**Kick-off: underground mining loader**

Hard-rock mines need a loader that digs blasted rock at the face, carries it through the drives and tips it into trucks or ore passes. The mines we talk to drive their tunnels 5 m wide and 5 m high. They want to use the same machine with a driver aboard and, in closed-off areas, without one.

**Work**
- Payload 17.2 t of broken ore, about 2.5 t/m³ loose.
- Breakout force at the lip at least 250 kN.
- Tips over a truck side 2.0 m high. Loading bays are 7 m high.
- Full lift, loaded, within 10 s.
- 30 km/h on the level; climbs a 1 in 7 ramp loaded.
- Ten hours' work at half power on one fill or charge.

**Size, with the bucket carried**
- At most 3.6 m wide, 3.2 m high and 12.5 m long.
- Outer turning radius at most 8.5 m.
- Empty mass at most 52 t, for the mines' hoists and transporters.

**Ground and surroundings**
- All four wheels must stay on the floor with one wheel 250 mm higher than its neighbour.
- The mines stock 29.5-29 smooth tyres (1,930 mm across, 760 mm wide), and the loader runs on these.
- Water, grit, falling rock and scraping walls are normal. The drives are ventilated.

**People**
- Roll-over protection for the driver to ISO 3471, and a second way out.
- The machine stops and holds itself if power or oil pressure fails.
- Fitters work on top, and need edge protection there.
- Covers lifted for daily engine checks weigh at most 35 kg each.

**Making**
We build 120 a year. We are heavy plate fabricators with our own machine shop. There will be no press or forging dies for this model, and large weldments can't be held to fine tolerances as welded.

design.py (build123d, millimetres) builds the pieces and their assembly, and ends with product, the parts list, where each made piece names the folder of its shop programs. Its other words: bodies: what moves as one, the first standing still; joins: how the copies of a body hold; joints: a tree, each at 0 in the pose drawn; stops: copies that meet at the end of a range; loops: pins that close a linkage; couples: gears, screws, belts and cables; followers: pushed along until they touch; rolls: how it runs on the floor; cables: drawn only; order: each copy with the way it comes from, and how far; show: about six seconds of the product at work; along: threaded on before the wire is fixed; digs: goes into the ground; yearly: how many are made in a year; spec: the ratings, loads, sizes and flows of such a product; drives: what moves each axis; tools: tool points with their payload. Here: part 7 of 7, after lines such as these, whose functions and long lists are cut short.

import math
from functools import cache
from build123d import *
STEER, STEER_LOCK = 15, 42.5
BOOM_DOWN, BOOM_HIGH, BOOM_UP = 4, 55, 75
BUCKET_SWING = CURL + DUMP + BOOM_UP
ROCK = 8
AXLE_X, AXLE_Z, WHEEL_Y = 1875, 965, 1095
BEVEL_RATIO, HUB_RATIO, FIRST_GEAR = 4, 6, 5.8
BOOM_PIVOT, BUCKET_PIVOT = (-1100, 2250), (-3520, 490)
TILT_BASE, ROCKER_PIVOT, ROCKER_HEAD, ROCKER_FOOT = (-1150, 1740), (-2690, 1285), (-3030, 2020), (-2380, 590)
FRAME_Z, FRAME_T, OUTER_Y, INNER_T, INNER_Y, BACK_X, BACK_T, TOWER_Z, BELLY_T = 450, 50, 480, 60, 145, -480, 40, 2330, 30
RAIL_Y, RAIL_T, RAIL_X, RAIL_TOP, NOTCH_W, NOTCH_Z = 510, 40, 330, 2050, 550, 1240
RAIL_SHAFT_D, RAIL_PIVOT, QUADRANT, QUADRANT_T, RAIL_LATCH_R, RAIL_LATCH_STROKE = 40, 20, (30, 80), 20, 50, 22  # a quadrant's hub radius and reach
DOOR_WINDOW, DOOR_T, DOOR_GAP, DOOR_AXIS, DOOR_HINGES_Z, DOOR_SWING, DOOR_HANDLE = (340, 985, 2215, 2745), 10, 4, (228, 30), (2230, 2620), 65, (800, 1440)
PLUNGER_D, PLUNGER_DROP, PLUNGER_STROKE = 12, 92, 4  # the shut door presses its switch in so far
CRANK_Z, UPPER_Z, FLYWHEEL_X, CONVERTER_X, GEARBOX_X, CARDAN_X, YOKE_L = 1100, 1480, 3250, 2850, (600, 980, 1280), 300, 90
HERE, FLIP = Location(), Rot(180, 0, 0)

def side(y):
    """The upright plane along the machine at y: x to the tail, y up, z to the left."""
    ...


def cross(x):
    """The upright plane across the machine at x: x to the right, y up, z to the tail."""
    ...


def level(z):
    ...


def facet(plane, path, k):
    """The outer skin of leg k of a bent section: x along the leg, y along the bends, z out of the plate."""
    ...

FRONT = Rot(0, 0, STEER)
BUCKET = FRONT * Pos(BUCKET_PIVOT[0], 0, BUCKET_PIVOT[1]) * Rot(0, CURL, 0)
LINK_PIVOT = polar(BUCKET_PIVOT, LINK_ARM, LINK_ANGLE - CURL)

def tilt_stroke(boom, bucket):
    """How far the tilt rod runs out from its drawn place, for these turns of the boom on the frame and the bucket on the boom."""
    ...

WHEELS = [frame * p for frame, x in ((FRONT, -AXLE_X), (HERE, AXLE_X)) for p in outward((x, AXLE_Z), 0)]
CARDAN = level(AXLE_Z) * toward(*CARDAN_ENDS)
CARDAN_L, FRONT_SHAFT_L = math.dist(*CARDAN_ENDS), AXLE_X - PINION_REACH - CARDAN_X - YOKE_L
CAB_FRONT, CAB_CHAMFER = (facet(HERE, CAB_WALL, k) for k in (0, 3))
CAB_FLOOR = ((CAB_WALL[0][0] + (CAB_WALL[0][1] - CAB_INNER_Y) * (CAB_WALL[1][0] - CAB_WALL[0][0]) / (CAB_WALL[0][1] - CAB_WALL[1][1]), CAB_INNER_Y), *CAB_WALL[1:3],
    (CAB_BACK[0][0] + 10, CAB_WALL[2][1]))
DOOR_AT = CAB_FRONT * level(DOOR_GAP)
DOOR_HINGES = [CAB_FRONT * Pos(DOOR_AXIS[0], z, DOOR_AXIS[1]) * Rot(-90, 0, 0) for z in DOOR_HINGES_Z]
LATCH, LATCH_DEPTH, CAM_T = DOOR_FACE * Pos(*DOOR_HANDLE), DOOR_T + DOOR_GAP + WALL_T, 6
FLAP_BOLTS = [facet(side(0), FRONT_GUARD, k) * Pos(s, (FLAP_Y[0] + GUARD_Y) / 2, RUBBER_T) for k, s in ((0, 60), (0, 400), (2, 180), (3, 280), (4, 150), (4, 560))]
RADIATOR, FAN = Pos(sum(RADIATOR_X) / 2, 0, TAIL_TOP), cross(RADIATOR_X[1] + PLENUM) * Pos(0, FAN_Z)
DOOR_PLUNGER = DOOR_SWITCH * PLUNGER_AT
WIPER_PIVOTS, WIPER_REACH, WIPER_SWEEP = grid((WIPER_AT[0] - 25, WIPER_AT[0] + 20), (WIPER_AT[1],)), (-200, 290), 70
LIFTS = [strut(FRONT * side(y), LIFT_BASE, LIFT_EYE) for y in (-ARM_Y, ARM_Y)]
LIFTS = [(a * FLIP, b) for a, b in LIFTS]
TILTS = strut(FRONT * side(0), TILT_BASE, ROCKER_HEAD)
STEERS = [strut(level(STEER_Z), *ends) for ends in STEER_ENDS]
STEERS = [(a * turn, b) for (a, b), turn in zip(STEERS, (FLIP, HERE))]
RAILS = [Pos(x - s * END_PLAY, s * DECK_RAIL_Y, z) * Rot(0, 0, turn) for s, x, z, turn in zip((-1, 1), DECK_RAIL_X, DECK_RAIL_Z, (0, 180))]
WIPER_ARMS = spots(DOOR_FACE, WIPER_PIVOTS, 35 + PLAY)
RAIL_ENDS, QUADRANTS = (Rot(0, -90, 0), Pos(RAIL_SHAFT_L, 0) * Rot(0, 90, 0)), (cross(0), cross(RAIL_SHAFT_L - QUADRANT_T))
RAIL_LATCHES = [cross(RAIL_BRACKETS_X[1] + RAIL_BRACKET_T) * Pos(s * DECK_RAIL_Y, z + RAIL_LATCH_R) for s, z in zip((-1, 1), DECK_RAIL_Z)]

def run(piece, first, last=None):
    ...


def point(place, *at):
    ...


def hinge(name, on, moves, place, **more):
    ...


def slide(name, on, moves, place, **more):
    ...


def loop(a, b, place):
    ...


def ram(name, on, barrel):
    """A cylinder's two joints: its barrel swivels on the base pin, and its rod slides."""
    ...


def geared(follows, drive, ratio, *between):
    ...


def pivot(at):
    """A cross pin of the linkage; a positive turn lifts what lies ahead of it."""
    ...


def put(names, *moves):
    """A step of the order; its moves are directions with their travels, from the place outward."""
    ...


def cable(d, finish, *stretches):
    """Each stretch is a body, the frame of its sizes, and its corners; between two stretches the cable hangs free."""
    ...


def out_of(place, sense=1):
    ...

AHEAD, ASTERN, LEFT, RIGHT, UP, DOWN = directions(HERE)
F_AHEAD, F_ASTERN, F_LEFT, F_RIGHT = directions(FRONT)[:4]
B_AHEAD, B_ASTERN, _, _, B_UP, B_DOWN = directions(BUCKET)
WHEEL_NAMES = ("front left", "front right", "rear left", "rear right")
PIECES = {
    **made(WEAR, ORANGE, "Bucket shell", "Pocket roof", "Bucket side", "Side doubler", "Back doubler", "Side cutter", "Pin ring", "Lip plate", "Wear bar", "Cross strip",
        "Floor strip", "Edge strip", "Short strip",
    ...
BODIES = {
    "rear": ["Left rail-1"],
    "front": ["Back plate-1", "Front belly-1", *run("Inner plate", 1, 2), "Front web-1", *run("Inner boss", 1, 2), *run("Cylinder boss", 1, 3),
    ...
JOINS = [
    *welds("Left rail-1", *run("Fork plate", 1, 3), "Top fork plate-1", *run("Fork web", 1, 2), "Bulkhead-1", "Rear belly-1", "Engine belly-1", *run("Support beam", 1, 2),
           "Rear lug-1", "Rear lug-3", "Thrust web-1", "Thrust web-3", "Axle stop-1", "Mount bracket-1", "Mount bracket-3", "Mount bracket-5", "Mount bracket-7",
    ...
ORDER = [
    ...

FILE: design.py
    put(run("Rod pin", 1, 2), F_LEFT, 1800), put(run("Cylinder keeper", 4, 5), UP, 1300), put(run("Bolt M12x35", 61, 64), F_LEFT, 1000),
    put(run("Bolt M12x35", 65, 68), F_RIGHT, 1700), put(run("Bolt M12x35", 69, 70), F_LEFT, 1000), put(run("Bolt M12x35", 71, 72), F_RIGHT, 1700),
    put("Grease nipple-14", F_LEFT, 950), put("Grease nipple-15", F_RIGHT, 1700),
    {"group": "rocker", "steps": [
        put("Rocker hub-1"), put(run("Rocker cheek", 1, 2), F_LEFT, 600), put("Head boss-1", F_LEFT, 400), put("Tapped head boss-1", F_LEFT, 200),
        put("Link boss-1", F_LEFT, 600), put("Tapped link boss-1", F_LEFT, 400), put("Rocker bush-1", F_LEFT, 200), put("Rocker bush-2", F_RIGHT, 200),
        put("Rocker seal-1", F_RIGHT, 100), put("Rocker seal-2", F_LEFT, 100), put("Grease nipple-16", F_AHEAD, 400)]},
    put("@rocker", F_AHEAD, 1650), put("Rocker shaft-1", F_LEFT, 1650), put("Pin cap-3", F_LEFT, 850), put("Pin cap-4", F_RIGHT, 1850),
    put(run("Bolt M12x40", 25, 36), F_LEFT, 900), put(run("Bolt M12x40", 37, 48), F_RIGHT, 1850), put("Head pin-1", F_LEFT, 1300), put("Cylinder keeper-6", UP, 800),
    put(run("Bolt M12x35", 73, 76), F_LEFT, 1050), put(run("Bolt M12x35", 77, 78), F_LEFT, 1050), put("Grease nipple-17", F_LEFT, 1000),
    {"group": "bucket", "steps": [
        put("Bucket shell-1"), put("Lip plate-1", B_UP, 1050), put("Pocket roof-1", F_LEFT, 2600), put("Backing bar-1", B_AHEAD, 2200),
        put(run("Link lug", 1, 2), B_DOWN, 1200),
        put("Link boss-2", F_RIGHT, 50, DOWN, 450), put("Tapped link boss-2", F_LEFT, 52, B_UP, 900), put(run("Inner lug", 1, 2), B_DOWN, 1200),
        put(run("Main boss", 1, 2), F_LEFT, 2300), put(run("Dump stop", 1, 2), B_DOWN, 700), put(run("Outer lug", 1, 2), B_DOWN, 1250),
        put("Lug tube-1", F_LEFT, 2600),
        put("Tapped main boss-1", F_LEFT, 1600), put("Tapped main boss-2", F_RIGHT, 1250), put("Pin guard-1", F_LEFT, 1550), put("Pin guard-2", F_RIGHT, 1250),
        put(run("Top beam", 1, 2), B_UP, 200), put(run("Bucket side", 1, 2), B_UP, 2650), put("Rocker guard-1", B_UP, 50), put("Cross strip-1", B_DOWN, 1750),
        put("Wear bar-1", B_DOWN, 1500), put("Short strip-1", B_DOWN, 1550), put("Short strip-2", B_ASTERN, 1550), put("Left pocket strip-1", B_DOWN, 1550),
        put("Right pocket strip-1", B_DOWN, 1550), put(run("Floor strip", 1, 4), B_DOWN, 1550), put("Edge strip-1", F_LEFT, 800), put("Edge strip-2", F_RIGHT, 700),
        put(run("Side doubler", 1, 2), B_UP, 2600), put("Back doubler-1", F_LEFT, 650), put("Back doubler-2", F_RIGHT, 100), put(run("Pin ring", 1, 2), B_DOWN, 550),
        put(run("Side cutter", 1, 2), B_UP, 1100), put("Centre segment-1", B_DOWN, 600), put(run("Left segment", 1, 3), B_DOWN, 1150),
        put(run("Right segment", 1, 3), B_DOWN, 450), put("Left corner shroud-1", B_DOWN, 1500), put("Right corner shroud-1", B_DOWN, 300),
        put(run("Heel shroud", 1, 12), B_DOWN, 1600),
        {"group": "link", "steps": [
            put("Link bar-1"), put(run("Link eye", 1, 2), F_LEFT, 350), put(run("Link bush", 1, 2), F_LEFT, 400), put(["Main seal-10", "Main seal-12"], F_LEFT, 300),
            put(["Main seal-9", "Main seal-11"], F_RIGHT, 300)]},
        put("@link", F_ASTERN, 700), put("Link pin-1", F_LEFT, 286, B_UP, 1300), put("Main keeper-1", B_UP, 1350), put(run("Bolt M16x45", 5, 8), F_LEFT, 60, B_UP, 1300),
        put(run("Bolt M12x35", 79, 80), F_LEFT, 50, B_UP, 1250), put("Grease nipple-18", F_LEFT, 25, B_UP, 1200)]},
    put("@bucket", F_AHEAD, 1600), put("Main pin-1", F_LEFT, 400, UP, 2300), put("Main pin-2", F_RIGHT, 400, UP, 2300), put("Main keeper-2", F_LEFT, 50, UP, 2350),
    put("Main keeper-3", F_RIGHT, 50, UP, 2350), put(run("Bolt M16x45", 9, 12), F_LEFT, 100, UP, 2350), put(run("Bolt M16x45", 13, 16), F_RIGHT, 100, UP, 2350),
    put(run("Bolt M12x35", 81, 82), F_LEFT, 100, UP, 2250), put(run("Bolt M12x35", 83, 84), F_RIGHT, 100, UP, 2250), put("Grease nipple-19", F_LEFT, 100, UP, 2250),
    put("Grease nipple-20", F_RIGHT, 100, UP, 2250), put("Guard plug-1", F_LEFT, 25, UP, 2350), put("Guard plug-2", F_RIGHT, 25, UP, 2350), put("Link pin-2", F_LEFT, 2550),
    put("Main keeper-4", DOWN, 500), put("Bolt M16x45-17", F_LEFT, 60, DOWN, 500), put(run("Bolt M16x45", 18, 19), F_LEFT, 60, UP, 2200),
    put("Bolt M16x45-20", F_LEFT, 60, DOWN, 350), put(run("Bolt M12x35", 85, 86), F_LEFT, 2300), put("Grease nipple-21", F_LEFT, 2300),
    put("Extinguisher-2", UP, 1700), put(run("Bolt M8x20", 28, 29), UP, 1700),
    {"group": "hood", "steps": [
        put("Hood-1"), put("Hood band-1", UP, 200), put("Tail grille-1", AHEAD, 1200), put("Baffle-1", DOWN, 1050), put(run("Edge grommet", 7, 10), AHEAD, 550),
        put(run("Switch plate", 2, 3), DOWN, 250), put(run("Lamp guard", 1, 2), UP, 600), put(run("Lamp gusset", 1, 2), AHEAD, 1000),
        put("Edge grommet-3", LEFT, 20, ASTERN, 200), put("Edge grommet-4", RIGHT, 20, ASTERN, 200), put(["Lamp-6", "Lamp lens-6"], ASTERN, 200),
        put(["Lamp-7", "Lamp lens-7"], ASTERN, 200), put(run("Bolt M8x25", 15, 18), AHEAD, 1050), put("Stop button-1", LEFT, 250), put("Stop button-2", RIGHT, 250),
        put("Contact block-1", RIGHT, 50, DOWN, 200), put("Contact block-2", LEFT, 50, DOWN, 200), put(run("Tail lamp", 1, 2), ASTERN, 250),
        put(run("Bolt M8x25", 32, 35), AHEAD, 1050), put("Beacon-1", UP, 50), put(run("Bolt M8x20", 24, 25), UP, 150)]},
    put("@hood", UP, 1650), put(run("Bolt M12x30", 13, 15), LEFT, 2150), put(run("Bolt M12x30", 16, 18), RIGHT, 650), put("Gearbox cover-1", UP, 700),
    put(run("Bolt M12x30", 19, 22), UP, 700), put(run("Edge grommet", 5, 6), UP, 700), put("Aerial-1", UP, 650), put(run("Bolt M8x20", 11, 12), UP, 700),
    put("Extinguisher-1", UP, 700), put(run("Bolt M8x20", 26, 27), UP, 700), put("Short deck bar-1", UP, 700),
    {"group": "front bar", "steps": [
        put("Deck bar-1"), put("Bar end-1", LEFT, 50), put("Bar end-2", RIGHT, 50)]},
    put("@front bar", UP, 700),
    {"group": "saddle bar", "steps": [
        put("Deck bar-2"), put("Bar end-3", LEFT, 50), put("Bar end-4", RIGHT, 50), put(run("Rail saddle", 1, 2), UP, 50)]},
    put("@saddle bar", UP, 700),
    {"group": "deck bar", "steps": [
        put("Deck bar-3"), put("Bar end-5", LEFT, 50), put("Bar end-6", RIGHT, 50), put(run("Latch bracket", 1, 2), UP, 50), put(run("Rail stop", 3, 4), AHEAD, 100)]},
    put("@deck bar", UP, 700), put(run("Bolt M12x30", 23, 30), UP, 700), put(run("Front cover", 1, 2), UP, 600), put(run("Middle cover", 1, 2), UP, 600),
    put(run("Engine cover", 1, 2), UP, 15, AHEAD, 60, UP, 600), put(run("Bolt M10x16", 1, 24), UP, 600),
    {"group": "battery cover", "steps": [
        put("Battery cover-1"), put(run("Battery end", 1, 2), RIGHT, 800), put("Foot strip-1", UP, 50)]},
    put("@battery cover", LEFT, 2350), put(run("Bolt M12x25", 9, 11), LEFT, 1600),
    {"group": "left deck rail", "steps": [
        put("Rail shaft-1"), put("Rail hoop-1", UP, 50), put("Knee rail-1", UP, 50), put("Rail quadrant-1", AHEAD, 50), put("Rail quadrant-2", ASTERN, 50)]},
    put("@left deck rail", UP, 550), put("Shoulder screw-1", AHEAD, 60, UP, 550), put("Shoulder screw-2", ASTERN, 1350),
    put(["Latch barrel-1", "Latch bolt-1"], ASTERN, 1400),
    {"group": "right deck rail", "steps": [
        put("Rail shaft-2"), put("Rail hoop-2", UP, 50), put("Knee rail-2", UP, 50), put("Rail quadrant-3", ASTERN, 50), put("Rail quadrant-4", AHEAD, 50)]},
    put("@right deck rail", UP, 500), put("Shoulder screw-3", ASTERN, 1350), put("Shoulder screw-4", AHEAD, 60, UP, 550),
    put(["Latch barrel-2", "Latch bolt-2"], ASTERN, 1400),
    {"group": "grille", "steps": [
        put("Grille-1"), put(run("Grille hinge", 1, 2), LEFT, 50)]},
    put("@grille", LEFT, 1550), put("Small hatch-1", LEFT, 1550),
    put("Service door-1", LEFT, 1550), put("Base hatch-1", LEFT, 1600), put(run("Bolt M10x20", 9, 22), LEFT, 1600), put(run("Bolt M10x20", 23, 26), LEFT, 1550),
    put("Deck edge-1", LEFT, 2100), put("Deck edge-2", RIGHT, 650),
    put([f"Bolt M10x20-{k}" for k in (27, 29, 31)], LEFT, 2100), put([f"Bolt M10x20-{k}" for k in (28, 30, 32)], RIGHT, 650),
    put("Grille latch-1", LEFT, 1550), put(run("Bolt M12x20", 5, 6), LEFT, 1600), put(run("Bolt M8x16", 1, 2), LEFT, 1550), put("Bolt M8x16-3", LEFT, 1550),
    put("Bolt M8x16-4", AHEAD, 30, DOWN, 700), put(run("Arch rubber", 1, 2), UP, 1000), put("Bolt M10x25-3", LEFT, 1550), put("Bolt M10x25-4", RIGHT, 50),
    put("Bolt M10x25-5", LEFT, 1550), put("Bolt M10x25-6", RIGHT, 50), put("Bolt M10x25-7", LEFT, 1550), put("Bolt M10x25-8", RIGHT, 50), put("Bolt M10x25-9", LEFT, 1550),
    put("Bolt M10x25-10", RIGHT, 50), put("Bolt M10x25-11", LEFT, 1550), put("Bolt M10x25-12", RIGHT, 50), put("Bolt M10x25-13", LEFT, 1550),
    put("Bolt M10x25-14", RIGHT, 50), put("Left flap-1", UP, 2150), put("Right flap-1", UP, 2150), put(run("Bolt M10x25", 15, 16), F_ASTERN, 35, UP, 2100),
    put("Bolt M10x25-17", out_of(FRONT * FLAP_BOLTS[2]), 1850), put("Bolt M10x25-18", out_of(FRONT * FLAP_BOLTS[3]), 950), put(run("Bolt M10x25", 19, 20), UP, 700),
    put(run("Bolt M10x25", 21, 22), F_ASTERN, 35, UP, 2100), put("Bolt M10x25-23", out_of(FRONT * FLAP_BOLTS[2]), 1850),
    put("Bolt M10x25-24", out_of(FRONT * FLAP_BOLTS[3]), 950), put(run("Bolt M10x25", 25, 26), UP, 700), put(run("Lock bar", 1, 2), UP, 650),
    put(run("Lock pin", 1, 2), ASTERN, 130, UP, 650), put(run("Linch pin", 1, 2), UP, 650),
    put("Boom prop-1", UP, 1750), put(run("Bolt M12x25", 12, 14), AHEAD, 40, UP, 1500), put(run("Cabin mount", 1, 4), UP, 1600),
    {"group": "cabin", "steps": [
        put("Cabin floor-1"), put("Cabin wall-1", UP, 50), put(run("Cabin post", 1, 2), UP, 1650), put("Cabin back-1", UP, 1650), put("Cabin inner wall-1", RIGHT, 350),
        put("Foot box-1", RIGHT, 300), put("Foot box roof-1", RIGHT, 300), put("Cabin sill-1", RIGHT, 300), put(run("Shelf post", 1, 2), UP, 750),
        put(run("Roof beam", 1, 2), UP, 100), put("Cabin cladding-1", UP, 1200), put("Corner cladding-1", UP, 850), put("Cabin roof-1", UP, 50), put("Roof cap-1", UP, 50),
        put("Door gutter-1", LEFT, 800),
        put("Gutter end-1", out_of(CAB_FRONT), 300), put("Slot glass-1", F_RIGHT, 600, B_DOWN, 1900), put("Back glass-1", AHEAD, 1100, B_DOWN, 650),
        put(["Escape gasket-1", "Inner glass-1"], RIGHT, 50), put("Floor grommet-1", DOWN, 50), put("Pedals-1", UP, 100, LEFT, 400, AHEAD, 400),
        put("Bolt M10x30-9", UP, 100, LEFT, 1000), put("Bolt M10x30-10", UP, 100, LEFT, 200, AHEAD, 400), put("Console-1", LEFT, 200, F_AHEAD, 950),
        put(run("Bolt M8x20", 13, 14), LEFT, 200, F_AHEAD, 950), put("Air conditioner-1", RIGHT, 50), put(run("Bolt M10x20", 33, 36), RIGHT, 250),
        put(["Door switch-1", "Door plunger-1"], DOWN, 100, AHEAD, 300), put(run("Bolt M8x20", 15, 16), DOWN, 100, AHEAD, 300), put(["Lamp-8", "Lamp lens-8"], LEFT, 1200),
        put(["Lamp-9", "Lamp lens-9"], LEFT, 250), put("Bolt M8x25-19", out_of(CAB_FRONT, -1), 100, LEFT, 1150),
        put("Bolt M8x25-20", out_of(CAB_FRONT, -1), 35, B_ASTERN, 100, LEFT, 1150), put("Bolt M8x25-21", out_of(CAB_FRONT, -1), 35, UP, 600, AHEAD, 350),
        put("Bolt M8x25-22", out_of(CAB_FRONT, -1), 35, RIGHT, 200, AHEAD, 350), put("Door seal-1", AHEAD, 350)]},
    put("@cabin", UP, 30, LEFT, 2850), put(run("Cabin rebound rubber", 1, 2), UP, 200, RIGHT, 350, AHEAD, 600, UP, 1500),
    put("Cabin rebound rubber-3", UP, 200, LEFT, 450, AHEAD, 600, UP, 550), put("Cabin rebound rubber-4", UP, 200, LEFT, 450, AHEAD, 1350, UP, 550),
    put(run("Cabin sleeve", 1, 2), UP, 200, RIGHT, 350, AHEAD, 600, UP, 1550), put("Cabin sleeve-3", UP, 200, LEFT, 450, AHEAD, 600, UP, 650),
    put("Cabin sleeve-4", UP, 200, LEFT, 450, AHEAD, 1350, UP, 650), put(run("Bolt M36x160", 1, 2), UP, 200, RIGHT, 350, AHEAD, 600, UP, 1600),
    put("Bolt M36x160-3", UP, 200, LEFT, 450, AHEAD, 600, UP, 700), put("Bolt M36x160-4", UP, 200, LEFT, 450, AHEAD, 1350, UP, 700),
    put("Seat-1", UP, 300, RIGHT, 130, out_of(CAB_FRONT), 800, UP, 1400), put("Bolt M10x30-11", UP, 360, AHEAD, 400, UP, 1350),
    put("Bolt M10x30-12", UP, 360, B_DOWN, 1950), put("Bolt M10x30-13", UP, 360, F_AHEAD, 240, AHEAD, 400, UP, 1350),
    put("Bolt M10x30-14", UP, 45, AHEAD, 100, B_AHEAD, 2400),
    put("Cabin skirt-1", LEFT, 2350), put(run("Bolt M8x25", 23, 27), out_of(CAB_FRONT), 35, LEFT, 2300), put("Bolt M8x25-28", out_of(facet(HERE, CAB_FLOOR, 1)), 400),
    put(run("Bolt M8x25", 29, 31), LEFT, 1500),
    {"group": "step", "steps": [
        put("Step-1"), put("Step rail-1", UP, 150)]},
    put("@step", LEFT, 2150), put(run("Bolt M12x25", 15, 18), AHEAD, 40, LEFT, 2100),
    {"group": "door", "steps": [
        put("Door-1"), put("Window frame-1", UP, 700), put("Door stop-1", UP, 400), put(["Hinge sleeve-1", "Hinge post-1"], F_RIGHT, 150),
        put(["Hinge sleeve-2", "Hinge post-2"], UP, 250), put(["Latch dish-1", "Latch handle-1"], F_AHEAD, 250), put(run("Bolt M6x16", 5, 6), out_of(CAB_FRONT), 250),
        put(run("Bolt M8x16", 5, 7), out_of(CAB_FRONT), 300)]},
    put("@door", F_AHEAD, 60, UP, 1650), put("Latch cam-1", out_of(CAB_FRONT, -1), 15, RIGHT, 330, UP, 1050, out_of(CAB_FRONT), 250, UP, 450),
    put("Bolt M8x20-17", out_of(CAB_FRONT, -1), 30, UP, 900, F_AHEAD, 6100), put("Door glass-1", LEFT, 2300), put("Window gasket-1", F_AHEAD, 10, LEFT, 2300),
    put(["Wiper motor-1", *run("Wiper arm", 1, 2), "Wiper blade-1"], LEFT, 2300), put("Bolt M8x20-18", out_of(CAB_FRONT), 30, B_AHEAD, 2000),
    put("Bolt M8x20-19", out_of(CAB_FRONT), 30, F_LEFT, 2050), put(["Rim-1", "Tyre-1"], F_LEFT, 2100), put(["Rim-2", "Tyre-2"], F_RIGHT, 1550),
    put(["Rim-3", "Tyre-3"], LEFT, 2300), put(["Rim-4", "Tyre-4"], RIGHT, 800), put(run("Wheel nut", 1, 24), F_LEFT, 1400), put(run("Wheel nut", 25, 48), F_RIGHT, 900),
    put(run("Wheel nut", 49, 72), LEFT, 1700), put(run("Wheel nut", 73, 96), RIGHT, 250),
    {"group": "hood rail", "steps": [
        put("Hood rail-1"), put("Hood knee rail-1", ASTERN, 850), put(run("Hood post", 1, 2), AHEAD, 850), put(run("Rail foot", 1, 4), DOWN, 50)]},
    put("@hood rail", UP, 800), put([*run("Bolt M12x25", 19, 23), "Bolt M12x25-25"], UP, 1050),
    put(["Bolt M12x25-24", "Bolt M12x25-26"], UP, 40, ASTERN, 450),
]

REAR, FORE = ("rear", HERE), ("front", FRONT)
LEAD, PLUS, HOSE, COOLANT, DUCT = "black rubber", "red rubber", "#202124 rubber", "#2356b0 rubber", "stainless steel"
CABLES = [
    # Intake, charge air, exhaust and coolant
    cable(125, HOSE, (*REAR, (3520, -760, 1812), (4040, -760, 1812), (4040, -100, 1935))),
    cable(90, DUCT, (*REAR, (4150, 340, 1600), (4925, 340, 1600))),
    cable(90, DUCT, (*REAR, (4500, -230, 1640), (4620, -230, 1640), (4800, -330, 1640), (4925, -330, 1640))),
    cable(120, DUCT, (*REAR, (3920, 447, 1557), (3920, 698, 1458))),
    cable(60, COOLANT, (*REAR, (4550, -80, 1760), (4925, -80, 1760))),
    cable(60, COOLANT, (*REAR, (4550, 80, 1380), (4925, 80, 1380))),
    # Suction lines from the oil tank to both pumps; fuel out and back
    cable(90, HOSE, (*REAR, (675, 440, 1660), (1500, 440, 1660), (2100, 270, 1700), (2500, 270, 1700))),
    cable(90, HOSE, (*REAR, (675, 440, 1520), (1420, 440, 1520), (2130, -270, 1700), (2500, -270, 1700))),
    cable(16, HOSE, (*REAR, (3200, 440, 800), (3200, 300, 800), (3200, -460, 740), (3950, -460, 740), (3950, -460, 1160), (3950, -339, 1160))),
    cable(16, HOSE, (*REAR, (3120, 480, 1450), (3120, -260, 1450), (3120, -260, 1320), (3500, -260, 1320), (3500, -260, 1500), (3500, -180, 1500))),
    # Main valve: pressure across the hinge, return through its filter
    cable(46, HOSE, (*REAR, (2650, -270, 1800), (2650, -270, 1955), (1300, -410, 1955), (700, -410, 1600), (330, -410, 1600), (330, -35, 1600), (170, -35, 1600)),
          (*FORE, (-290, -35, 1530), (-330, -35, 1530))),
    cable(50, HOSE, (*REAR, (3562, -1237, 1775), (2800, -1237, 1775), (2800, -430, 1780), (1000, -420, 1535), (330, -420, 1535), (330, 35, 1520), (160, 35, 1520)),
          (*FORE, (-290, 35, 1460), (-330, 35, 1460))),
    cable(50, HOSE, (*REAR, (3562, -1295, 1775), (3150, -1295, 1775), (2740, -1270, 1860), (2740, 410, 1860), (1350, 410, 1860), (1100, 300, 1800), (720, 300, 1800),
          (720, 480, 1800))),
    # Second pump: steering valve, and its surplus across the hinge
    cable(38, HOSE, (*REAR, (2650, 270, 1800), (2650, 270, 1955), (1400, 205, 1965), (560, 205, 1965), (560, 300, 1640), (430, 370, 1510), (430, 370, 1350))),
    cable(38, HOSE, (*REAR, (380, 340, 1300), (250, 340, 1300), (250, 100, 1380), (120, 100, 1380)), (*FORE, (-290, 100, 1380), (-330, 105, 1380))),
    # Gear pump: its inlet from the second pump's suction port; the large section to fan motor, cooler, filter and tank
    cable(45, HOSE, (*REAR, (2610, 180, 1700), (2610, 62, 1700))),
    cable(25, HOSE, (*REAR, (2700, 0, 1665), (2700, 0, 1580), (2700, 480, 1580), (2700, 480, 1120), (4760, 480, 1120),
          (4760, 480, 1420), (4760, 790, 1420), (5380, 790, 1420), (5380, 300, 1560), (5380, 65, 1560))),
    cable(25, HOSE, (*REAR, (5380, -65, 1560), (5380, -560, 1560), (5380, -560, 1300), (5200, -560, 1300))),
    cable(25, HOSE, (*REAR, (4925, -400, 1240), (3640, -400, 1240), (3640, -400, 990), (3620, -880, 990), (3620, -880, 1760), (3620, -975, 1760))),
    cable(25, HOSE, (*REAR, (3620, -1040, 1830), (3620, -1040, 2000), (2830, -1020, 2000), (2830, -620, 1925), (2830, 330, 1925), (2500, 330, 2020), (600, 280, 2020),
          (600, 280, 1800), (600, 480, 1800))),
    # The small section to the brake charger, and its surplus to the filter; each accumulator to its circuit of the brake valve; the release pump's inlet and outlet
    cable(16, HOSE, (*REAR, (2610, 0, 1665), (2610, 0, 1580), (2610, -455, 1580), (3020, -455, 1580), (3020, -455, 950), (3020, -610, 950), (3020, -610, 830))),
    cable(16, HOSE, (*REAR, (3260, -610, 830), (3260, -610, 910), (3260, -1040, 910), (3620, -1040, 910), (3620, -1040, 1490))),
    cable(16, HOSE, (*REAR, (3060, -610, 830), (3060, -610, 980), (2950, -610, 980), (2950, -445, 980), (2950, -445, 1490), (565, -445, 1490), (565, -280, 1490),
          (440, -280, 1490), (440, -280, 1220), (440, -60, 1220))),
    cable(16, HOSE, (*REAR, (3100, -610, 830), (3100, -610, 1100), (3100, -460, 1100), (3100, -460, 1640), (565, -460, 1640), (565, -220, 1640), (440, -220, 1640),
          (440, -220, 1260), (440, -60, 1260))),
    cable(16, HOSE, (*REAR, (2560, 0, 1720), (2500, 0, 1720), (2500, 0, 1580), (2500, -480, 1580), (2870, -480, 1580), (2870, -480, 1070), (3420, -480, 1070),
          (3420, -610, 1070), (3420, -610, 820))),
    cable(12, HOSE, (*REAR, (3480, -610, 820), (3480, -610, 875), (3480, -695, 875), (3220, -695, 875), (3220, -610, 875), (3220, -610, 830))),
    # Back to the tank: steering valve, brake valve and both pump cases
    cable(38, HOSE, (*REAR, (420, 400, 1260), (420, 480, 1260))),
    cable(16, HOSE, (*REAR, (420, 40, 1340), (420, 40, 1420), (370, 340, 1420), (370, 480, 1420))),
    cable(16, HOSE, (*REAR, (2780, -180, 1700), (2780, -120, 1700), (2780, -120, 1900), (2780, 380, 1900), (600, 380, 1900), (600, 480, 1900))),
    cable(16, HOSE, (*REAR, (2780, 180, 1700), (2780, 120, 1700), (2780, 120, 1580), (2780, 420, 1580), (2780, 420, 1900), (720, 420, 1900), (720, 480, 1900))),
    # Load sense from the main and steering valves to their pumps, and from the main valve to the shuttle in the steering valve
    cable(12, HOSE, (*REAR, (400, 300, 1350), (400, 300, 1460), (400, 160, 1460), (250, 160, 1460)), (*FORE, (-290, 100, 1460), (-330, 100, 1460))),
    cable(12, HOSE, (*REAR, (2560, -270, 1600), (2560, -270, 1560), (2560, -480, 1560), (2560, -480, 1460), (580, -480, 1460), (580, -160, 1460), (250, -160, 1460)),
          (*FORE, (-290, -100, 1460), (-330, -100, 1460))),
    cable(12, HOSE, (*REAR, (2560, 270, 1600), (2560, 270, 1440), (2560, 480, 1440), (580, 480, 1440), (580, 300, 1440), (460, 300, 1440), (460, 300, 1350))),
    # Transmission oil: sump to the converter's charge pump, on to the shift valves; converter to cooler, and back to the gearbox
    cable(32, HOSE, (*REAR, (980, -140, 860), (1320, -140, 860), (1320, -140, 1300), (1320, -480, 1300), (2720, -480, 1300), (2720, -480, 1000), (2720, -120, 1000),
          (2850, -120, 1000))),
    cable(25, HOSE, (*REAR, (2850, 120, 1290), (2600, 160, 1290), (1400, 160, 1290), (1400, 100, 1860), (1220, 100, 1860))),
    cable(25, HOSE, (*REAR, (3010, 200, 1700), (3260, 200, 1700), (3260, 300, 1300), (4925, 300, 1300))),
    cable(25, HOSE, (*REAR, (4925, -420, 1400), (1400, -420, 1400), (1400, -160, 1640), (1280, -160, 1640))),
    # Steering cylinders, crosswise
    cable(24, HOSE, (*REAR, (400, 295, 1170), (400, 295, 1085), (425, -340, 1085), (425, -340, 1000)),
          ("left steering barrel", STEERS[0][0], (818, 92, -50), (818, 92, -30))),
    cable(24, HOSE, (*REAR, (465, 295, 1170), (465, 295, 1085), (560, -325, 1085), (560, -325, 1000)),
          ("left steering barrel", STEERS[0][0], (690, 94, -85), (690, 94, 0), (198, 94, 0))),
    cable(24, HOSE, (*REAR, (400, 330, 1170), (400, 330, 1060)), ("right steering barrel", STEERS[1][0], (818, 92, 50), (818, 92, 30))),
    cable(24, HOSE, (*REAR, (465, 335, 1170), (465, 335, 1100)), ("right steering barrel", STEERS[1][0], (730, 94, 85), (730, 94, 0), (198, 94, 0))),
    # Brake release, rear and front axle
    cable(14, HOSE, (*REAR, (460, -40, 1340), (460, -40, 1520), (460, -380, 1520), (1300, -380, 1520), (1300, -120, 1520), (1875, -120, 1520), (1875, -120, 1360)),
          ("rear axle", HERE, (1875, -80, 1280), (1875, -80, 1250))),
    cable(14, HOSE, (*REAR, (420, -40, 1340), (420, -40, 1400), (420, -120, 1500), (420, -120, 1640), (240, -120, 1640)),
          (*FORE, (-280, -75, 1720), (-650, -75, 1720), (-1150, -110, 1340), (-1875, -80, 1340), (-1875, -80, 1250))),
    # Lift and tilt cylinders
    cable(38, HOSE, (*FORE, (-380, -138, 1340), (-380, -300, 1340), (-530, -300, 1230)), ("left lift barrel", LIFTS[0][0], (340, 128, 0), (220, 128, 0))),
    cable(38, HOSE, (*FORE, (-380, -138, 1420), (-380, -380, 1420), (-530, -380, 1310)), ("left lift barrel", LIFTS[0][0], (1200, 128, 0), (1375, 128, 0))),
    cable(38, HOSE, (*FORE, (-380, 138, 1340), (-380, 300, 1340), (-530, 300, 1230)), ("right lift barrel", LIFTS[1][0], (340, 128, 0), (220, 128, 0))),
    cable(38, HOSE, (*FORE, (-380, 138, 1420), (-380, 380, 1420), (-530, 380, 1310)), ("right lift barrel", LIFTS[1][0], (1200, 128, 0), (1375, 128, 0))),
    cable(38, HOSE, (*FORE, (-345, -35, 1580), (-345, -35, 1760), (-560, -35, 1760), (-700, -35, 1560), (-900, -35, 1560)),
          ("tilt barrel", TILTS[0], (0, 150, 0), (135, 150, 0))),
    cable(38, HOSE, (*FORE, (-345, 35, 1580), (-345, 35, 1760), (-560, 35, 1760), (-700, 55, 1560), (-900, 55, 1560)),
          ("tilt barrel", TILTS[0], (0, 150, -60), (400, 150, -60), (600, 152, 0), (710, 152, 0))),
    # Boom suspension: each accumulator's safety block to the suspension valve on its lift cylinder, and its relief and drain to the main valve's return
    *[cable(20, HOSE, (*FORE, (-670, s * 590, 1170), (-670, s * 420, 1170), (-740, s * 420, 1140)), (body, at, (340, 135, s * 52), (220, 135, s * 52)))
      for s, body, (at, _) in zip((-1, 1), ("left lift barrel", "right lift barrel"), LIFTS)],
    *[cable(12, HOSE, (*FORE, (-630, s * 630, 1170), (-440, s * 630, 1170), (-440, s * 630, 1540), (-440, s * 138, 1540))) for s in (-1, 1)],
    # Batteries in series, earth, main fuse, main switch and starter, 70 mm2
    cable(18, LEAD, (*REAR, (3900, -950, 1335), (3900, -820, 1335))),
    cable(18, LEAD, (*REAR, (3900, -661, 1335), (3900, -580, 1335), (3900, -580, 1470), (3900, -180, 1470))),
    cable(18, PLUS, (*REAR, (3890, -1100, 1335), (3810, -1100, 1335), (3810, -700, 1320), (3668, -700, 1320), (3668, -810, 1250), (3668, -945, 1250))),
    cable(18, PLUS, (*REAR, (3668, -1055, 1250), (3668, -1200, 1250), (3615, -1240, 1100), (3615, -1240, 850), (3615, -1324, 850))),
    cable(18, PLUS, (*REAR, (3585, -1324, 850), (3585, -1200, 850), (3585, -700, 975), (3585, -430, 975), (3585, -430, 1230), (3585, -345, 1230))),
    # Air conditioner: from the main switch through its own fuse, and back to the engine's earth, 16 mm2
    cable(12, PLUS, (*REAR, (3635, -1350, 850), (3676, -1350, 850), (3676, -1240, 850), (3676, -1200, 920), (3676, -1155, 920))),
    cable(12, PLUS, (*REAR, (3676, -1045, 920), (3676, -640, 920), (3676, -640, 1620), (2880, -640, 1620), (2880, -640, 1740), (2880, -470, 1740), (2880, -470, 2000),
          (1380, -470, 2000), (1380, -187, 2000), (1380, -187, 2395))),
    cable(12, LEAD, (*REAR, (3440, -180, 1580), (3440, -320, 1580), (3440, -320, 1900), (1380, -320, 1900), (1380, -173, 1900), (1380, -173, 2395))),
    # Release pump: from the main switch through its own fuse, and back to the engine's earth, 10 mm2
    cable(10, PLUS, (*REAR, (3635, -1345, 825), (3678, -1345, 825), (3678, -1260, 790), (3678, -1155, 790))),
    cable(10, PLUS, (*REAR, (3678, -1045, 790), (3678, -780, 760), (3507, -780, 760))),
    cable(10, LEAD, (*REAR, (3450, -780, 817), (3450, -780, 1075), (3540, -780, 1075), (3540, -285, 1075), (3640, -285, 1075), (3640, -240, 1075))),
    # Relay board: J1 plus through its fuse, and minus; J2, J3 and J5 to the rear module; J4 to the console
    cable(8, PLUS, (*REAR, (3440, -579, 1421), (3440, -620, 1421), (3380, -620, 1421), (3380, -620, 1090), (3380, -760, 1090), (3672, -960, 1050), (3672, -1045, 1050))),
    cable(8, PLUS, (*REAR, (3672, -1155, 1050), (3672, -1290, 1050), (3620, -1355, 990), (3620, -1355, 885))),
    cable(8, LEAD, (*REAR, (3450, -579, 1421), (3450, -620, 1421), (3560, -620, 1421), (3560, -620, 1075), (3560, -300, 1075), (3700, -300, 1075), (3700, -240, 1075))),
    cable(8, LEAD, (*REAR, (3426, -579, 1328), (3426, -655, 1328), (3280, -655, 1328), (3280, -615, 1328))),
    cable(8, LEAD, (*REAR, (3446, -579, 1328), (3446, -668, 1328), (3250, -668, 1328), (3250, -615, 1328))),
    cable(8, LEAD, (*REAR, (3490, -579, 1328), (3490, -681, 1328), (3220, -681, 1328), (3220, -615, 1328))),
    cable(8, LEAD, (*REAR, (3466, -579, 1328), (3466, -620, 1328), (3466, -620, 1280), (3440, -620, 1220), (3440, -620, 1090), (3440, -470, 1090), (3140, -498, 1420),
        (593, -498, 1420), (593, -498, 1035), (593, -800, 1035), (715, -800, 1035), (715, -800, 1240), (720, -595, 1240), (720, -595, 2168), (720, -378, 2168))),
    # Stop loop, two channels, from J6: left and right tail button, console
    cable(8, LEAD, (*REAR, (3545, -579, 1328), (3545, -620, 1328), (3545, -620, 1280), (3500, -620, 1220), (3500, -620, 1090), (3500, -498, 1090), (3700, -498, 1280),
        (4700, -498, 1280), (4800, -800, 1260), (5180, -800, 1260))),
    cable(8, LEAD, (*REAR, (5220, -800, 1260), (5290, -800, 1260), (5290, -800, 1125), (5290, 800, 1125), (5290, 800, 1260), (5220, 800, 1260))),
    cable(8, LEAD, (*REAR, (5180, 800, 1260), (4850, 800, 1260), (4850, 780, 1120), (4850, -460, 1120), (4700, -460, 1440), (4300, -498, 1440), (578, -498, 1440),
        (578, -498, 1020), (578, -815, 1020), (685, -815, 1020), (685, -815, 1240), (680, -595, 1240), (680, -595, 2168), (680, -378, 2168))),
    # Rear module: trunk to the front module; gearbox, brake and steering valves; engine
    cable(16, LEAD, (*REAR, (3140, -597, 1305), (3140, -597, 1265), (3140, -620, 1200), (3140, -620, 1090), (3140, -478, 1090), (2840, -478, 1680), (700, -478, 1680),
        (540, -400, 1662), (380, -400, 1662), (380, 120, 1662), (260, 120, 1662)),
          (*FORE, (-270, 100, 1700), (-420, 100, 1700), (-420, 100, 1980), (-445, 85, 2080), (-445, 85, 2130))),
    cable(10, LEAD, (*REAR, (3200, -597, 1305), (3200, -597, 1265), (3200, -620, 1200), (3200, -620, 1090), (3200, -478, 1090), (2900, -478, 1705), (1100, -478, 1705),
        (900, -478, 1860), (900, -150, 1860))),
    cable(10, LEAD, (*REAR, (760, -150, 1860), (760, -200, 1860), (580, -200, 1860), (580, -200, 1500), (440, -200, 1500), (440, -200, 1300), (440, -60, 1300))),
    cable(10, LEAD, (*REAR, (400, 0, 1220), (345, 0, 1220), (345, 340, 1220), (380, 340, 1220))),
    cable(10, LEAD, (*REAR, (3260, -597, 1305), (3260, -597, 1265), (3260, -620, 1200), (3260, -620, 1090), (3260, -380, 1090), (3260, -380, 1440), (3700, -380, 1440),
        (3700, -180, 1440))),
    # On from the brake valve to the charger's pressure switch and the release pump's contactor; from the engine to the fan valve and the fuel sender
    cable(8, LEAD, (*REAR, (415, -60, 1200), (415, -100, 1200), (415, -100, 1445), (545, -100, 1445), (600, -460, 1445), (2965, -460, 1445), (2965, -460, 935),
          (2965, -670, 935), (3140, -670, 935), (3140, -610, 935), (3140, -610, 830))),
    cable(6, LEAD, (*REAR, (3180, -610, 830), (3180, -610, 855), (3180, -670, 855), (3450, -670, 855), (3450, -625, 855), (3450, -625, 820))),
    cable(6, LEAD, (*REAR, (4440, 180, 1480), (4440, 260, 1480), (4700, 400, 1270), (4700, 800, 1270), (4960, 800, 1270), (4960, 800, 1660), (5370, 800, 1660),
          (5370, 40, 1660))),
    cable(6, LEAD, (*REAR, (3700, 180, 1440), (3700, 490, 1440), (3800, 490, 1760), (3800, 620, 1760), (3560, 980, 1760), (3560, 980, 1725))),
    # Rear module: work and red lamps at the tail, alarm and beacon; CAN to the console, aerial, greasing pump, oil sender and rear scanner
    cable(8, LEAD, (*REAR, (3295, -597, 1305), (3295, -597, 1265), (3320, -620, 1200), (3320, -620, 1090), (3320, -498, 1090), (3620, -498, 1300), (4700, -498, 1300),
        (4800, -790, 1600), (5412, -790, 1600), (5412, -880, 1600))),
    cable(8, LEAD, (*REAR, (5428, -880, 1600), (5428, -760, 1600), (5428, -760, 1120), (5420, 790, 1120), (5420, 790, 1600), (5420, 880, 1600))),
    *[cable(6, LEAD, (*REAR, (5406, s * 900, 1545), (5406, s * 900, 1520))) for s in (-1, 1)],
    cable(6, LEAD, (*REAR, (5420, -880, 1610), (5420, -700, 1610), (5470, -700, 1500), (5470, -700, 1140), (5470, -350, 1140))),
    cable(6, LEAD, (*REAR, (5420, 880, 1610), (5420, 810, 1610), (5420, 810, 1750), (5220, 780, 2080), (5100, 600, 2080), (5100, 600, 2150))),
    cable(8, LEAD, (*REAR, (3120, -597, 1305), (3120, -597, 1265), (3080, -620, 1200), (3080, -620, 1090), (3080, -498, 1090), (2780, -498, 1400), (608, -498, 1400),
        (608, -498, 1050), (608, -785, 1050), (700, -785, 1050), (700, -785, 1240), (700, -595, 1240), (700, -595, 2168), (700, -378, 2168))),
    cable(8, LEAD, (*REAR, (880, 150, 1860), (880, 240, 1860), (880, 240, 2100), (964, 245, 2100))),
    cable(8, LEAD, (*REAR, (871, 150, 1880), (871, 240, 1880), (871, 240, 2140), (580, 300, 2140), (580, 860, 2140))),
    cable(6, LEAD, (*REAR, (500, 1040, 2130), (500, 1110, 2130), (400, 1110, 2130), (400, 1110, 2085))),
    cable(8, LEAD, (*REAR, (4440, 180, 1440), (4440, 300, 1440), (4700, 400, 1200), (4700, 600, 1200), (4790, 900, 1140), (5315, 900, 1140))),
    cable(6, LEAD, (*REAR, (380, 380, 1200), (355, 380, 1200), (355, 490, 1200), (355, 490, 1080), (1100, 490, 1080), (1100, 340, 1080), (1100, 340, 1040)),
          ("right steering barrel", STEERS[1][0], (150, 0, 110), (150, 0, 75))),
    # Console: joysticks, pedals, cabin lamps, wiper and door switch
    cable(8, LEAD, (*REAR, (570, -378, 2168), (570, -595, 2168), (570, -595, 1215), (570, -929, 1215))),
    cable(8, LEAD, (*REAR, (550, -378, 2168), (550, -595, 2168), (550, -595, 1204), (325, -595, 1204), (325, -490, 1204))),
    cable(6, LEAD, (*REAR, (515, -360, 2270), (440, -360, 2270), (420, -400, 2270), (150, -400, 2270), (145, -386, 2755), (111, -394, 2755))),
    cable(6, LEAD, (*REAR, (535, -378, 2168), (535, -595, 2168), (535, -595, 1760), (178, -600, 1760), (178, -600, 1260), (196, -640, 1215), (350, -1297, 1215),
        (350, -1297, 1273),
          (315, -1305, 1273))),
    cable(6, LEAD, (*REAR, (515, -360, 2230), (440, -360, 2230), (420, -410, 2230), (172, -435, 2200), (194, -533, 2180)),
          ("door", DOOR_AT, (430, 2110, -30), (610, 2110, -30), (610, 2110, 10))),
    cable(6, LEAD, (*REAR, (515, -360, 2285), (450, -360, 2285), (425, -390, 2285), (400, -400, 2815), (400, -1155, 2815), (380, -1158, 2780), (334, -1168, 2780))),
    # Front module: main valve, the suspension valves and transducers of the lift cylinders, the tilt cylinder's transducer, horn, scanner, shelf lamp and boom lamps
    cable(10, LEAD, (*FORE, (-445, -85, 2130), (-445, -85, 2080), (-420, -100, 1980), (-420, -100, 1780), (-400, -105, 1700), (-400, -105, 1650))),
    cable(6, LEAD, (*FORE, (-440, 105, 2180), (-440, 300, 2185), (-545, 300, 2185), (-545, 240, 2080), (-545, 240, 1140)),
          ("right lift barrel", LIFTS[1][0], (330, 105, -60), (220, 105, -60))),
    cable(6, LEAD, (*FORE, (-440, -105, 2195), (-440, -280, 2205), (-540, -280, 2205), (-540, -232, 2080), (-540, -232, 1140)),
          ("left lift barrel", LIFTS[0][0], (330, 105, 60), (220, 105, 60))),
    cable(6, LEAD, (*FORE, (-455, 60, 2130), (-455, 60, 2102), (-560, 60, 2102), (-620, 0, 2102), (-700, 0, 2102)), ("tilt barrel", TILTS[0], (150, -190, 0),
          (150, -129, 0))),
    cable(6, LEAD, (*FORE, (-445, 105, 2150), (-445, 515, 2150), (-445, 515, 1700), (-445, 348, 1700))),
    cable(8, LEAD, (*FORE, (-440, 105, 2240), (-440, 300, 2210), (-700, 300, 2210), (-700, 340, 2280), (-700, 340, 2570), (-630, 340, 2570))),
    cable(8, LEAD, (*FORE, (-440, -105, 2240), (-440, -300, 2215), (-590, -300, 2215), (-590, -300, 2405))),
    cable(8, LEAD, (*FORE, (-440, -105, 2160), (-440, -290, 2185), (-580, -290, 2185), (-700, -230, 2185), (-860, -230, 2185), (-860, -230, 2340)),
          ("boom", FRONT, (-1250, -275, 2440), (-1450, -275, 2350), (-1450, -130, 2350), (-1650, -130, 2350), (-1650, -130, 2410))),
    cable(8, LEAD, ("boom", FRONT, (-1650, -335, 2465), (-1650, -185, 2465))),
    cable(8, LEAD, ("boom", FRONT, (-1650, -75, 2465), (-1650, 75, 2465))),
    cable(8, LEAD, ("boom", FRONT, (-1650, 185, 2465), (-1650, 335, 2465))),
    # Grease from the pump: steering cylinders' bases, axle trunnions, both hinge bearings, and across the hinge to the divider
    cable(8, HOSE, (*REAR, (530, 860, 2080), (530, 460, 2080), (530, 460, 1110), (1250, 460, 1110), (1250, 400, 1040), (1250, 400, 952))),
    cable(8, HOSE, (*REAR, (530, 860, 2095), (530, 440, 2095), (530, 440, 1130), (1250, 440, 1130), (1250, -400, 1130), (1250, -400, 952))),
    cable(8, HOSE, (*REAR, (530, 860, 2110), (530, 420, 2110), (530, 420, 1160), (1305, 420, 1160), (1305, 0, 1160), (1305, 0, 1310), (1445, 0, 1310), (1445, 0, 1212))),
    cable(8, HOSE, (*REAR, (530, 860, 2125), (530, 400, 2125), (530, 400, 1190), (1325, 400, 1190), (1325, 30, 1190), (1325, 30, 1330), (2305, 30, 1330), (2305, 0, 1280),
          (2305, 0, 1212))),
    cable(8, HOSE, (*REAR, (470, 860, 2130), (470, 0, 2130), (0, 0, 2130), (0, 0, 2075))),
    cable(8, HOSE, (*REAR, (420, 860, 2080), (420, 540, 2080), (300, 540, 2080), (300, 540, 960), (300, 260, 960), (300, 260, 820), (300, 0, 820), (0, 0, 820),
          (0, 0, 775))),
    cable(8, HOSE, (*REAR, (440, 860, 2170), (440, 0, 2170), (150, 0, 2170)), (*FORE, (-200, 0, 2170), (-360, 0, 2170), (-360, 0, 2075), (-430, 0, 2075))),
]
# Grease from the divider: steering cylinders' eyes and bases of the lift cylinders on both sides, and the tilt cylinder's base
CABLES += [cable(8, HOSE, (*FORE, *((x, s * y, z) for x, y, z in line))) for s in (-1, 1) for line in (
    ((-460, 22, 2020), (-460, 180, 2020), (-468, 240, 1960), (-468, 495, 1960), (-468, 495, 1000), (-100, 430, 1000), (-100, 430, 952)),
    ((-460, 22, 2040), (-460, 195, 2040), (-468, 255, 1975), (-468, 540, 1975), (-468, 540, 680), (-560, 620, 600), (-650, 620, 600), (-650, 567, 600)))]
CABLES += [cable(8, HOSE, (*FORE, (-465, -22, 2060), (-465, -320, 2060), (-465, -320, 2200), (-560, -320, 2200), (-560, -252, 2080), (-560, -252, 1740),
    (-1150, -252, 1740), (-1150, -222, 1740)))]

TILT_DUMPED = tilt_stroke(BOOM_HIGH, -BUCKET_SWING)
JOINTS = [
    hinge("steer", "rear", "front", level(AXLE_Z), range=[-STEER_LOCK - STEER, STEER_LOCK - STEER]),
    hinge("boom", "front", "boom", pivot(BOOM_PIVOT), range=[-BOOM_DOWN, BOOM_UP], after={"tilt stroke": -100}),
    # The tilt rod is at the end of its stroke when the bucket lies on its roll-back stop with the boom down. So no lever can roll a raised bucket back over
    # its spill plate: the floor stands at 35 to 45 degrees up to BOOM_HIGH and at 53 at the very top. From BOOM_HIGH up, the bucket tips onto its dump stops.
    hinge("bucket", "boom", "bucket", pivot(BUCKET_PIVOT)),
    hinge("tilt swivel", "front", "tilt barrel", TILTS[0]),
    slide("tilt stroke", "tilt barrel", "tilt rod", TILTS[0], range=[TILT_DUMPED, 0], after={"boom": BOOM_HIGH}),

    hinge("axle rocking", "rear", "rear axle", cross(AXLE_X) * Pos(0, AXLE_Z), range=[-ROCK, ROCK], holds_by="load"),
    *[hinge(f"{name} wheel", "front" if "front" in name else "rear axle", f"{name} wheel", at * level(WHEEL_Y) * (FLIP if "right" in name else HERE))
        for name, at in zip(WHEEL_NAMES, WHEELS)],
    *[hinge(f"{name} half shaft", "front" if "front" in name else "rear axle", f"{name} half shaft", at * level(RAIL_Y) * (FLIP if "right" in name else HERE))
        for name, at in zip(WHEEL_NAMES, WHEELS)],
    hinge("rocker", "boom", "rocker", pivot(ROCKER_PIVOT)),
    hinge("link", "rocker", "link", pivot(ROCKER_FOOT)),
    *ram("left lift", "front", LIFTS[0][0]), *ram("right lift", "front", LIFTS[1][0]),
    *ram("left steering", "rear", STEERS[0][0]), *ram("right steering", "rear", STEERS[1][0]),
    hinge("crankshaft", "rear", "crankshaft", cross(FLYWHEEL_X + 700) * Pos(0, CRANK_Z)),
    hinge("input shaft", "rear", "input shaft", cross(GEARBOX_X[2]) * Pos(0, UPPER_Z)),
    hinge("output shaft", "rear", "output shaft", cross(GEARBOX_X[1]) * Pos(0, AXLE_Z)),
    hinge("front shaft", "front", "front shaft", FRONT * cross(BACK_X - BACK_T) * Pos(0, AXLE_Z)),
    hinge("rear cross", "output shaft", "rear cross", CARDAN),
    hinge("slip sleeve", "rear cross", "slip sleeve", CARDAN * side(0)),
    slide("slip", "slip sleeve", "slip shaft", CARDAN),
    hinge("front cross", "front shaft", "front cross", CARDAN * Pos(CARDAN_L, 0)),
    hinge("fan", "rear", "fan", FAN * level(150)),
    hinge("wiper", "door", "wiper arm", WIPER_ARMS[0], range=[-WIPER_SWEEP, 0]),
    hinge("wiper guide", "door", "wiper guide", WIPER_ARMS[1]),
    hinge("wiper blade", "wiper arm", "wiper blade", WIPER_ARMS[0] * Pos(*WIPER_REACH)),
    hinge("door", "rear", "door", DOOR_HINGES[0] * FLIP, range=[0, DOOR_SWING], after={"steer": -STEER, "door handle": 180}, lifts_off=True,
        holds_by=["Latch cam-1", "Cabin wall-1"]),
    hinge("door handle", "door", "door handle", LATCH, holds_by=["Latch handle-1", "Latch dish-1"]),
    slide("door switch", "rear", "door switch", DOOR_PLUNGER * Rot(0, -90, 0), range=[0, PLUNGER_STROKE]),
    # The right deck rail is raised first. Each latch is drawn back by hand, and shoots home again when its rail stands.
    *[slide(f"{hand} rail latch", "rear", f"{hand} rail latch", at * Rot(0, -90, 0), range=[0, RAIL_LATCH_STROKE], holds_by=[f"Latch bolt-{k}", f"Latch barrel-{k}"])
        for k, (hand, at) in enumerate(zip(("left", "right"), RAIL_LATCHES), 1)],
    hinge("right deck rail", "rear", "right deck rail", RAILS[1] * RAIL_ENDS[0] * FLIP, range=[0, 90], after={"right rail latch": RAIL_LATCH_STROKE},
        holds_by=["Latch bolt-2", "Rail quadrant-3"]),
    hinge("left deck rail", "rear", "left deck rail", RAILS[0] * RAIL_ENDS[1], range=[0, 90], holds_by=["Latch bolt-1", "Rail quadrant-2"],
        after={"right rail latch": RAIL_LATCH_STROKE, "right deck rail": 90, "left rail latch": RAIL_LATCH_STROKE}),
]

product = {
    "name": "Underground mining loader, 17 t",
    "yearly": 120,
    "pieces": PIECES,
    "bodies": BODIES,
    "joins": JOINS,
    "joints": JOINTS,
    "loops": [loop("left lift rod", "boom", LIFTS[0][1]), loop("right lift rod", "boom", LIFTS[1][1]),
              loop("tilt rod", "rocker", TILTS[1]), loop("link", "bucket", pivot(LINK_PIVOT)),
              loop("left steering rod", "front", STEERS[0][1]), loop("right steering rod", "front", STEERS[1][1]),
              *[loop("slip shaft", "front cross", CARDAN * Pos(CARDAN_L, 0) * side(y)) for y in (-70, 70)],
              loop("wiper guide", "wiper blade", WIPER_ARMS[1] * Pos(*WIPER_REACH))],
    "stops": [{"joint": "steer", "at": STEER_LOCK - STEER, "between": ["Steering stop-1", "Fork plate-2"]},
              {"joint": "steer", "at": -STEER_LOCK - STEER, "between": ["Steering stop-2", "Fork plate-2"]},
              {"joint": "tilt stroke", "at": TILT_DUMPED, "between": ["Dump stop-1", "Boom arm-1"]},
              {"joint": "axle rocking", "at": -ROCK, "between": ["Rear axle-1", "Axle stop-1"]},
              {"joint": "axle rocking", "at": ROCK, "between": ["Rear axle-1", "Axle stop-2"]},
              {"joint": "door", "at": DOOR_SWING, "between": ["Door stop-1", "Cabin wall-1"]}, {"joint": "door", "at": 0, "between": ["Door-1", "Door seal-1"]},
              *[{"joint": f"{hand} deck rail", "at": at, "between": [f"Rail quadrant-{quadrant}", f"Rail stop-{stop}"]}
                for hand, quadrant, stop in (("left", 2, 3), ("right", 3, 4)) for at in (0, 90)]],
    "followers": [{"joint": "door switch", "between": ["Door plunger-1", "Door-1"], "toward": 1}],
    # First gear, converter locked, straight ahead: both differentials stand at 1:1, and the planets ride with their hubs without spinning
    "couples": [
        geared("rear left half shaft", "rear left wheel", HUB_RATIO, "Differential-2", "Planet wheel-7"),
        geared("rear right half shaft", "rear left half shaft", 1, "Half shaft-2", "Differential-2"),
        geared("rear right wheel", "rear right half shaft", 1 / HUB_RATIO, "Planet wheel-10", "Half shaft-2"),
        geared("output shaft", "rear left half shaft", BEVEL_RATIO, "Axle pinion-2", "Differential-2"),
        geared("input shaft", "output shaft", -FIRST_GEAR, "Gearbox input-1", "Gearbox output-1"),
        geared("crankshaft", "input shaft", -1, "Converter wheel-1", "Converter output-1"),
        geared("front right half shaft", "front shaft", 1 / BEVEL_RATIO, "Differential-1", "Axle pinion-1"),
        geared("front left half shaft", "front right half shaft", 1, "Half shaft-1", "Differential-1"),
        geared("front left wheel", "front left half shaft", 1 / HUB_RATIO, "Planet wheel-1", "Half shaft-1"),
        geared("front right wheel", "front right half shaft", 1 / HUB_RATIO, "Planet wheel-4", "Differential-1")],
    # A cylinder's torque changes with the pose. Steering: 200 bar, at full lock and straight. Boom: 250 bar when level, 350 bar on the ground.
    "drives": [
        {"joint": "steer", "by": ["Steering barrel-1", "Steering rod-1"], "rated": 134000, "peak": 177000, "speed": 14, "brake": True},
        {"joint": "boom", "by": ["Lift barrel-1", "Lift rod-1"], "rated": 1130000, "peak": 2140000, "speed": 9.5, "brake": True},
        {"joint": "tilt stroke", "by": ["Tilt barrel-1", "Tilt rod-1"], "rated": 950000, "peak": 1330000, "speed": 190, "brake": True},
        {"joint": "fan", "by": ["Cooler pack-1", "Cooling fan-1"], "rated": 70, "peak": 95, "speed": 12000},
        {"joint": "wiper", "by": ["Wiper motor-1", "Wiper arm-1"], "rated": 8, "peak": 20, "speed": 150},
        # All four wheels together, in first gear; fourth gear runs 5.6 times as fast, 30 km/h.
        {"joint": "rear left wheel", "by": ["Engine-1", "Crankshaft-1"], "rated": 172000, "peak": 245000, "speed": 90, "brake": True}],
    "rolls": {"along": [-1, 0, 0], "wheels": [[f"{name} wheel", f"Tyre-{k}"] for k, name in enumerate(WHEEL_NAMES, 1)]},
    "tools": [{"on": "Bucket shell-1", "at": point(BUCKET, -850, 0, 400), "payload_kg": 17200}],
    "digs": ["Lip plate-1", "Wear bar-1", "Centre segment-1", *run("Left segment", 1, 3), *run("Right segment", 1, 3), "Left corner shroud-1", "Right corner shroud-1"],
    # Supply: 24 V from two batteries in series and the 150 A alternator, through the 400 A main fuse and the 250 A main switch to the starter (70 mm2 leads),
    # from the switch through a 50 A fuse each to the air conditioner (38 A, 16 mm2) and the release pump (35 A, 10 mm2), and through the 30 A board fuse to J1 of the
    # relay board (24 A, 6 mm2).
    #   LAMPS, F1 15 A, J2: nine lamps of 28 W, two red lamps, beacon and reversing alarm, 12 A, and 1.5 A while the horn sounds; switched by both modules and the console.
    #   CONTROLS, F2 5 A, J3, 3.8 A: both modules, the transducers in the steering, lift and tilt cylinders, scanners, aerial and greasing pump, on the CAN trunk; both level
    #   senders, the charger's pressure switch, the fan valve, and the release pump's contactor, which the console works while the engine stands.
    #   CABIN, F3 5 A, J4: console, joysticks, pedals, wiper and door switch, 2.4 A. With the door open, the valves stay centred and the brakes on.
    #   DRIVES, F4 7.5 A through relays K1 and K2 in series, J5, 5.6 A: engine run signal, shift valves, steering and brake valves (rear module), main valve pilots and
    #   suspension valves (front module).
    #   STOP LOOP, F5 2 A, J6: two channels through both tail buttons and the console's button, one in the plus of K1's coil and one in the minus of K2's. Opening either
    #   stops the engine, centres the valves and lets the brake springs apply. The console's reset button pulls them in again through K3, but only if both have dropped.
    # Battery, starter, air conditioner, release pump and J1 leads are single cores; every other lead is a sheathed cable with its own return and signal cores.
    # Oil: the pumps lie under the tank's level, and draw through strainers. One piston pump feeds the main valve (boom, bucket). The other feeds steering first, and what
    # that leaves goes across the hinge to the main valve; a shuttle gives it the higher of both load signals. Each valve and each pump case has its own line to the tank.
    # The gear pump's large section turns the fan whatever else moves, and returns through cooler and filter. Its small section charges both brake accumulators, which keep
    # the brakes off if it fails; the release pump charges them for towing. The suspension valves open the accumulators to the lift pistons only while the loader trams.
    # Converter and gearbox share their oil and its cooler. The greasing pump feeds the frames' pivots; the pins of boom, rocker and bucket are greased by hand.
    # Hose ends, plugs, clamps, edge strips on the frame's openings and the tanks' drop tubes are not drawn
    "cables": CABLES,
    "order": ORDER,
    "show": [{"light": True, "seconds": 0.2},
             *[{"move": {"steer": steer - STEER, "boom": boom, "tilt stroke": tilt_stroke(boom, bucket), "roll": roll}, "seconds": seconds}
               for steer, boom, bucket, roll, seconds in (
                 (0, -2, -43, 0, 1), (0, -2, -43, 1000, 1), (0, 3, -8, 1000, 0.8), (0, 3, -8, 0, 0.8), (-30, BOOM_UP, -75, 0, 1.8),
                 (-30, BOOM_UP, -BUCKET_SWING, 0, 1))]],
    "spec": {"grams": 46500000, "volts": 24},
}
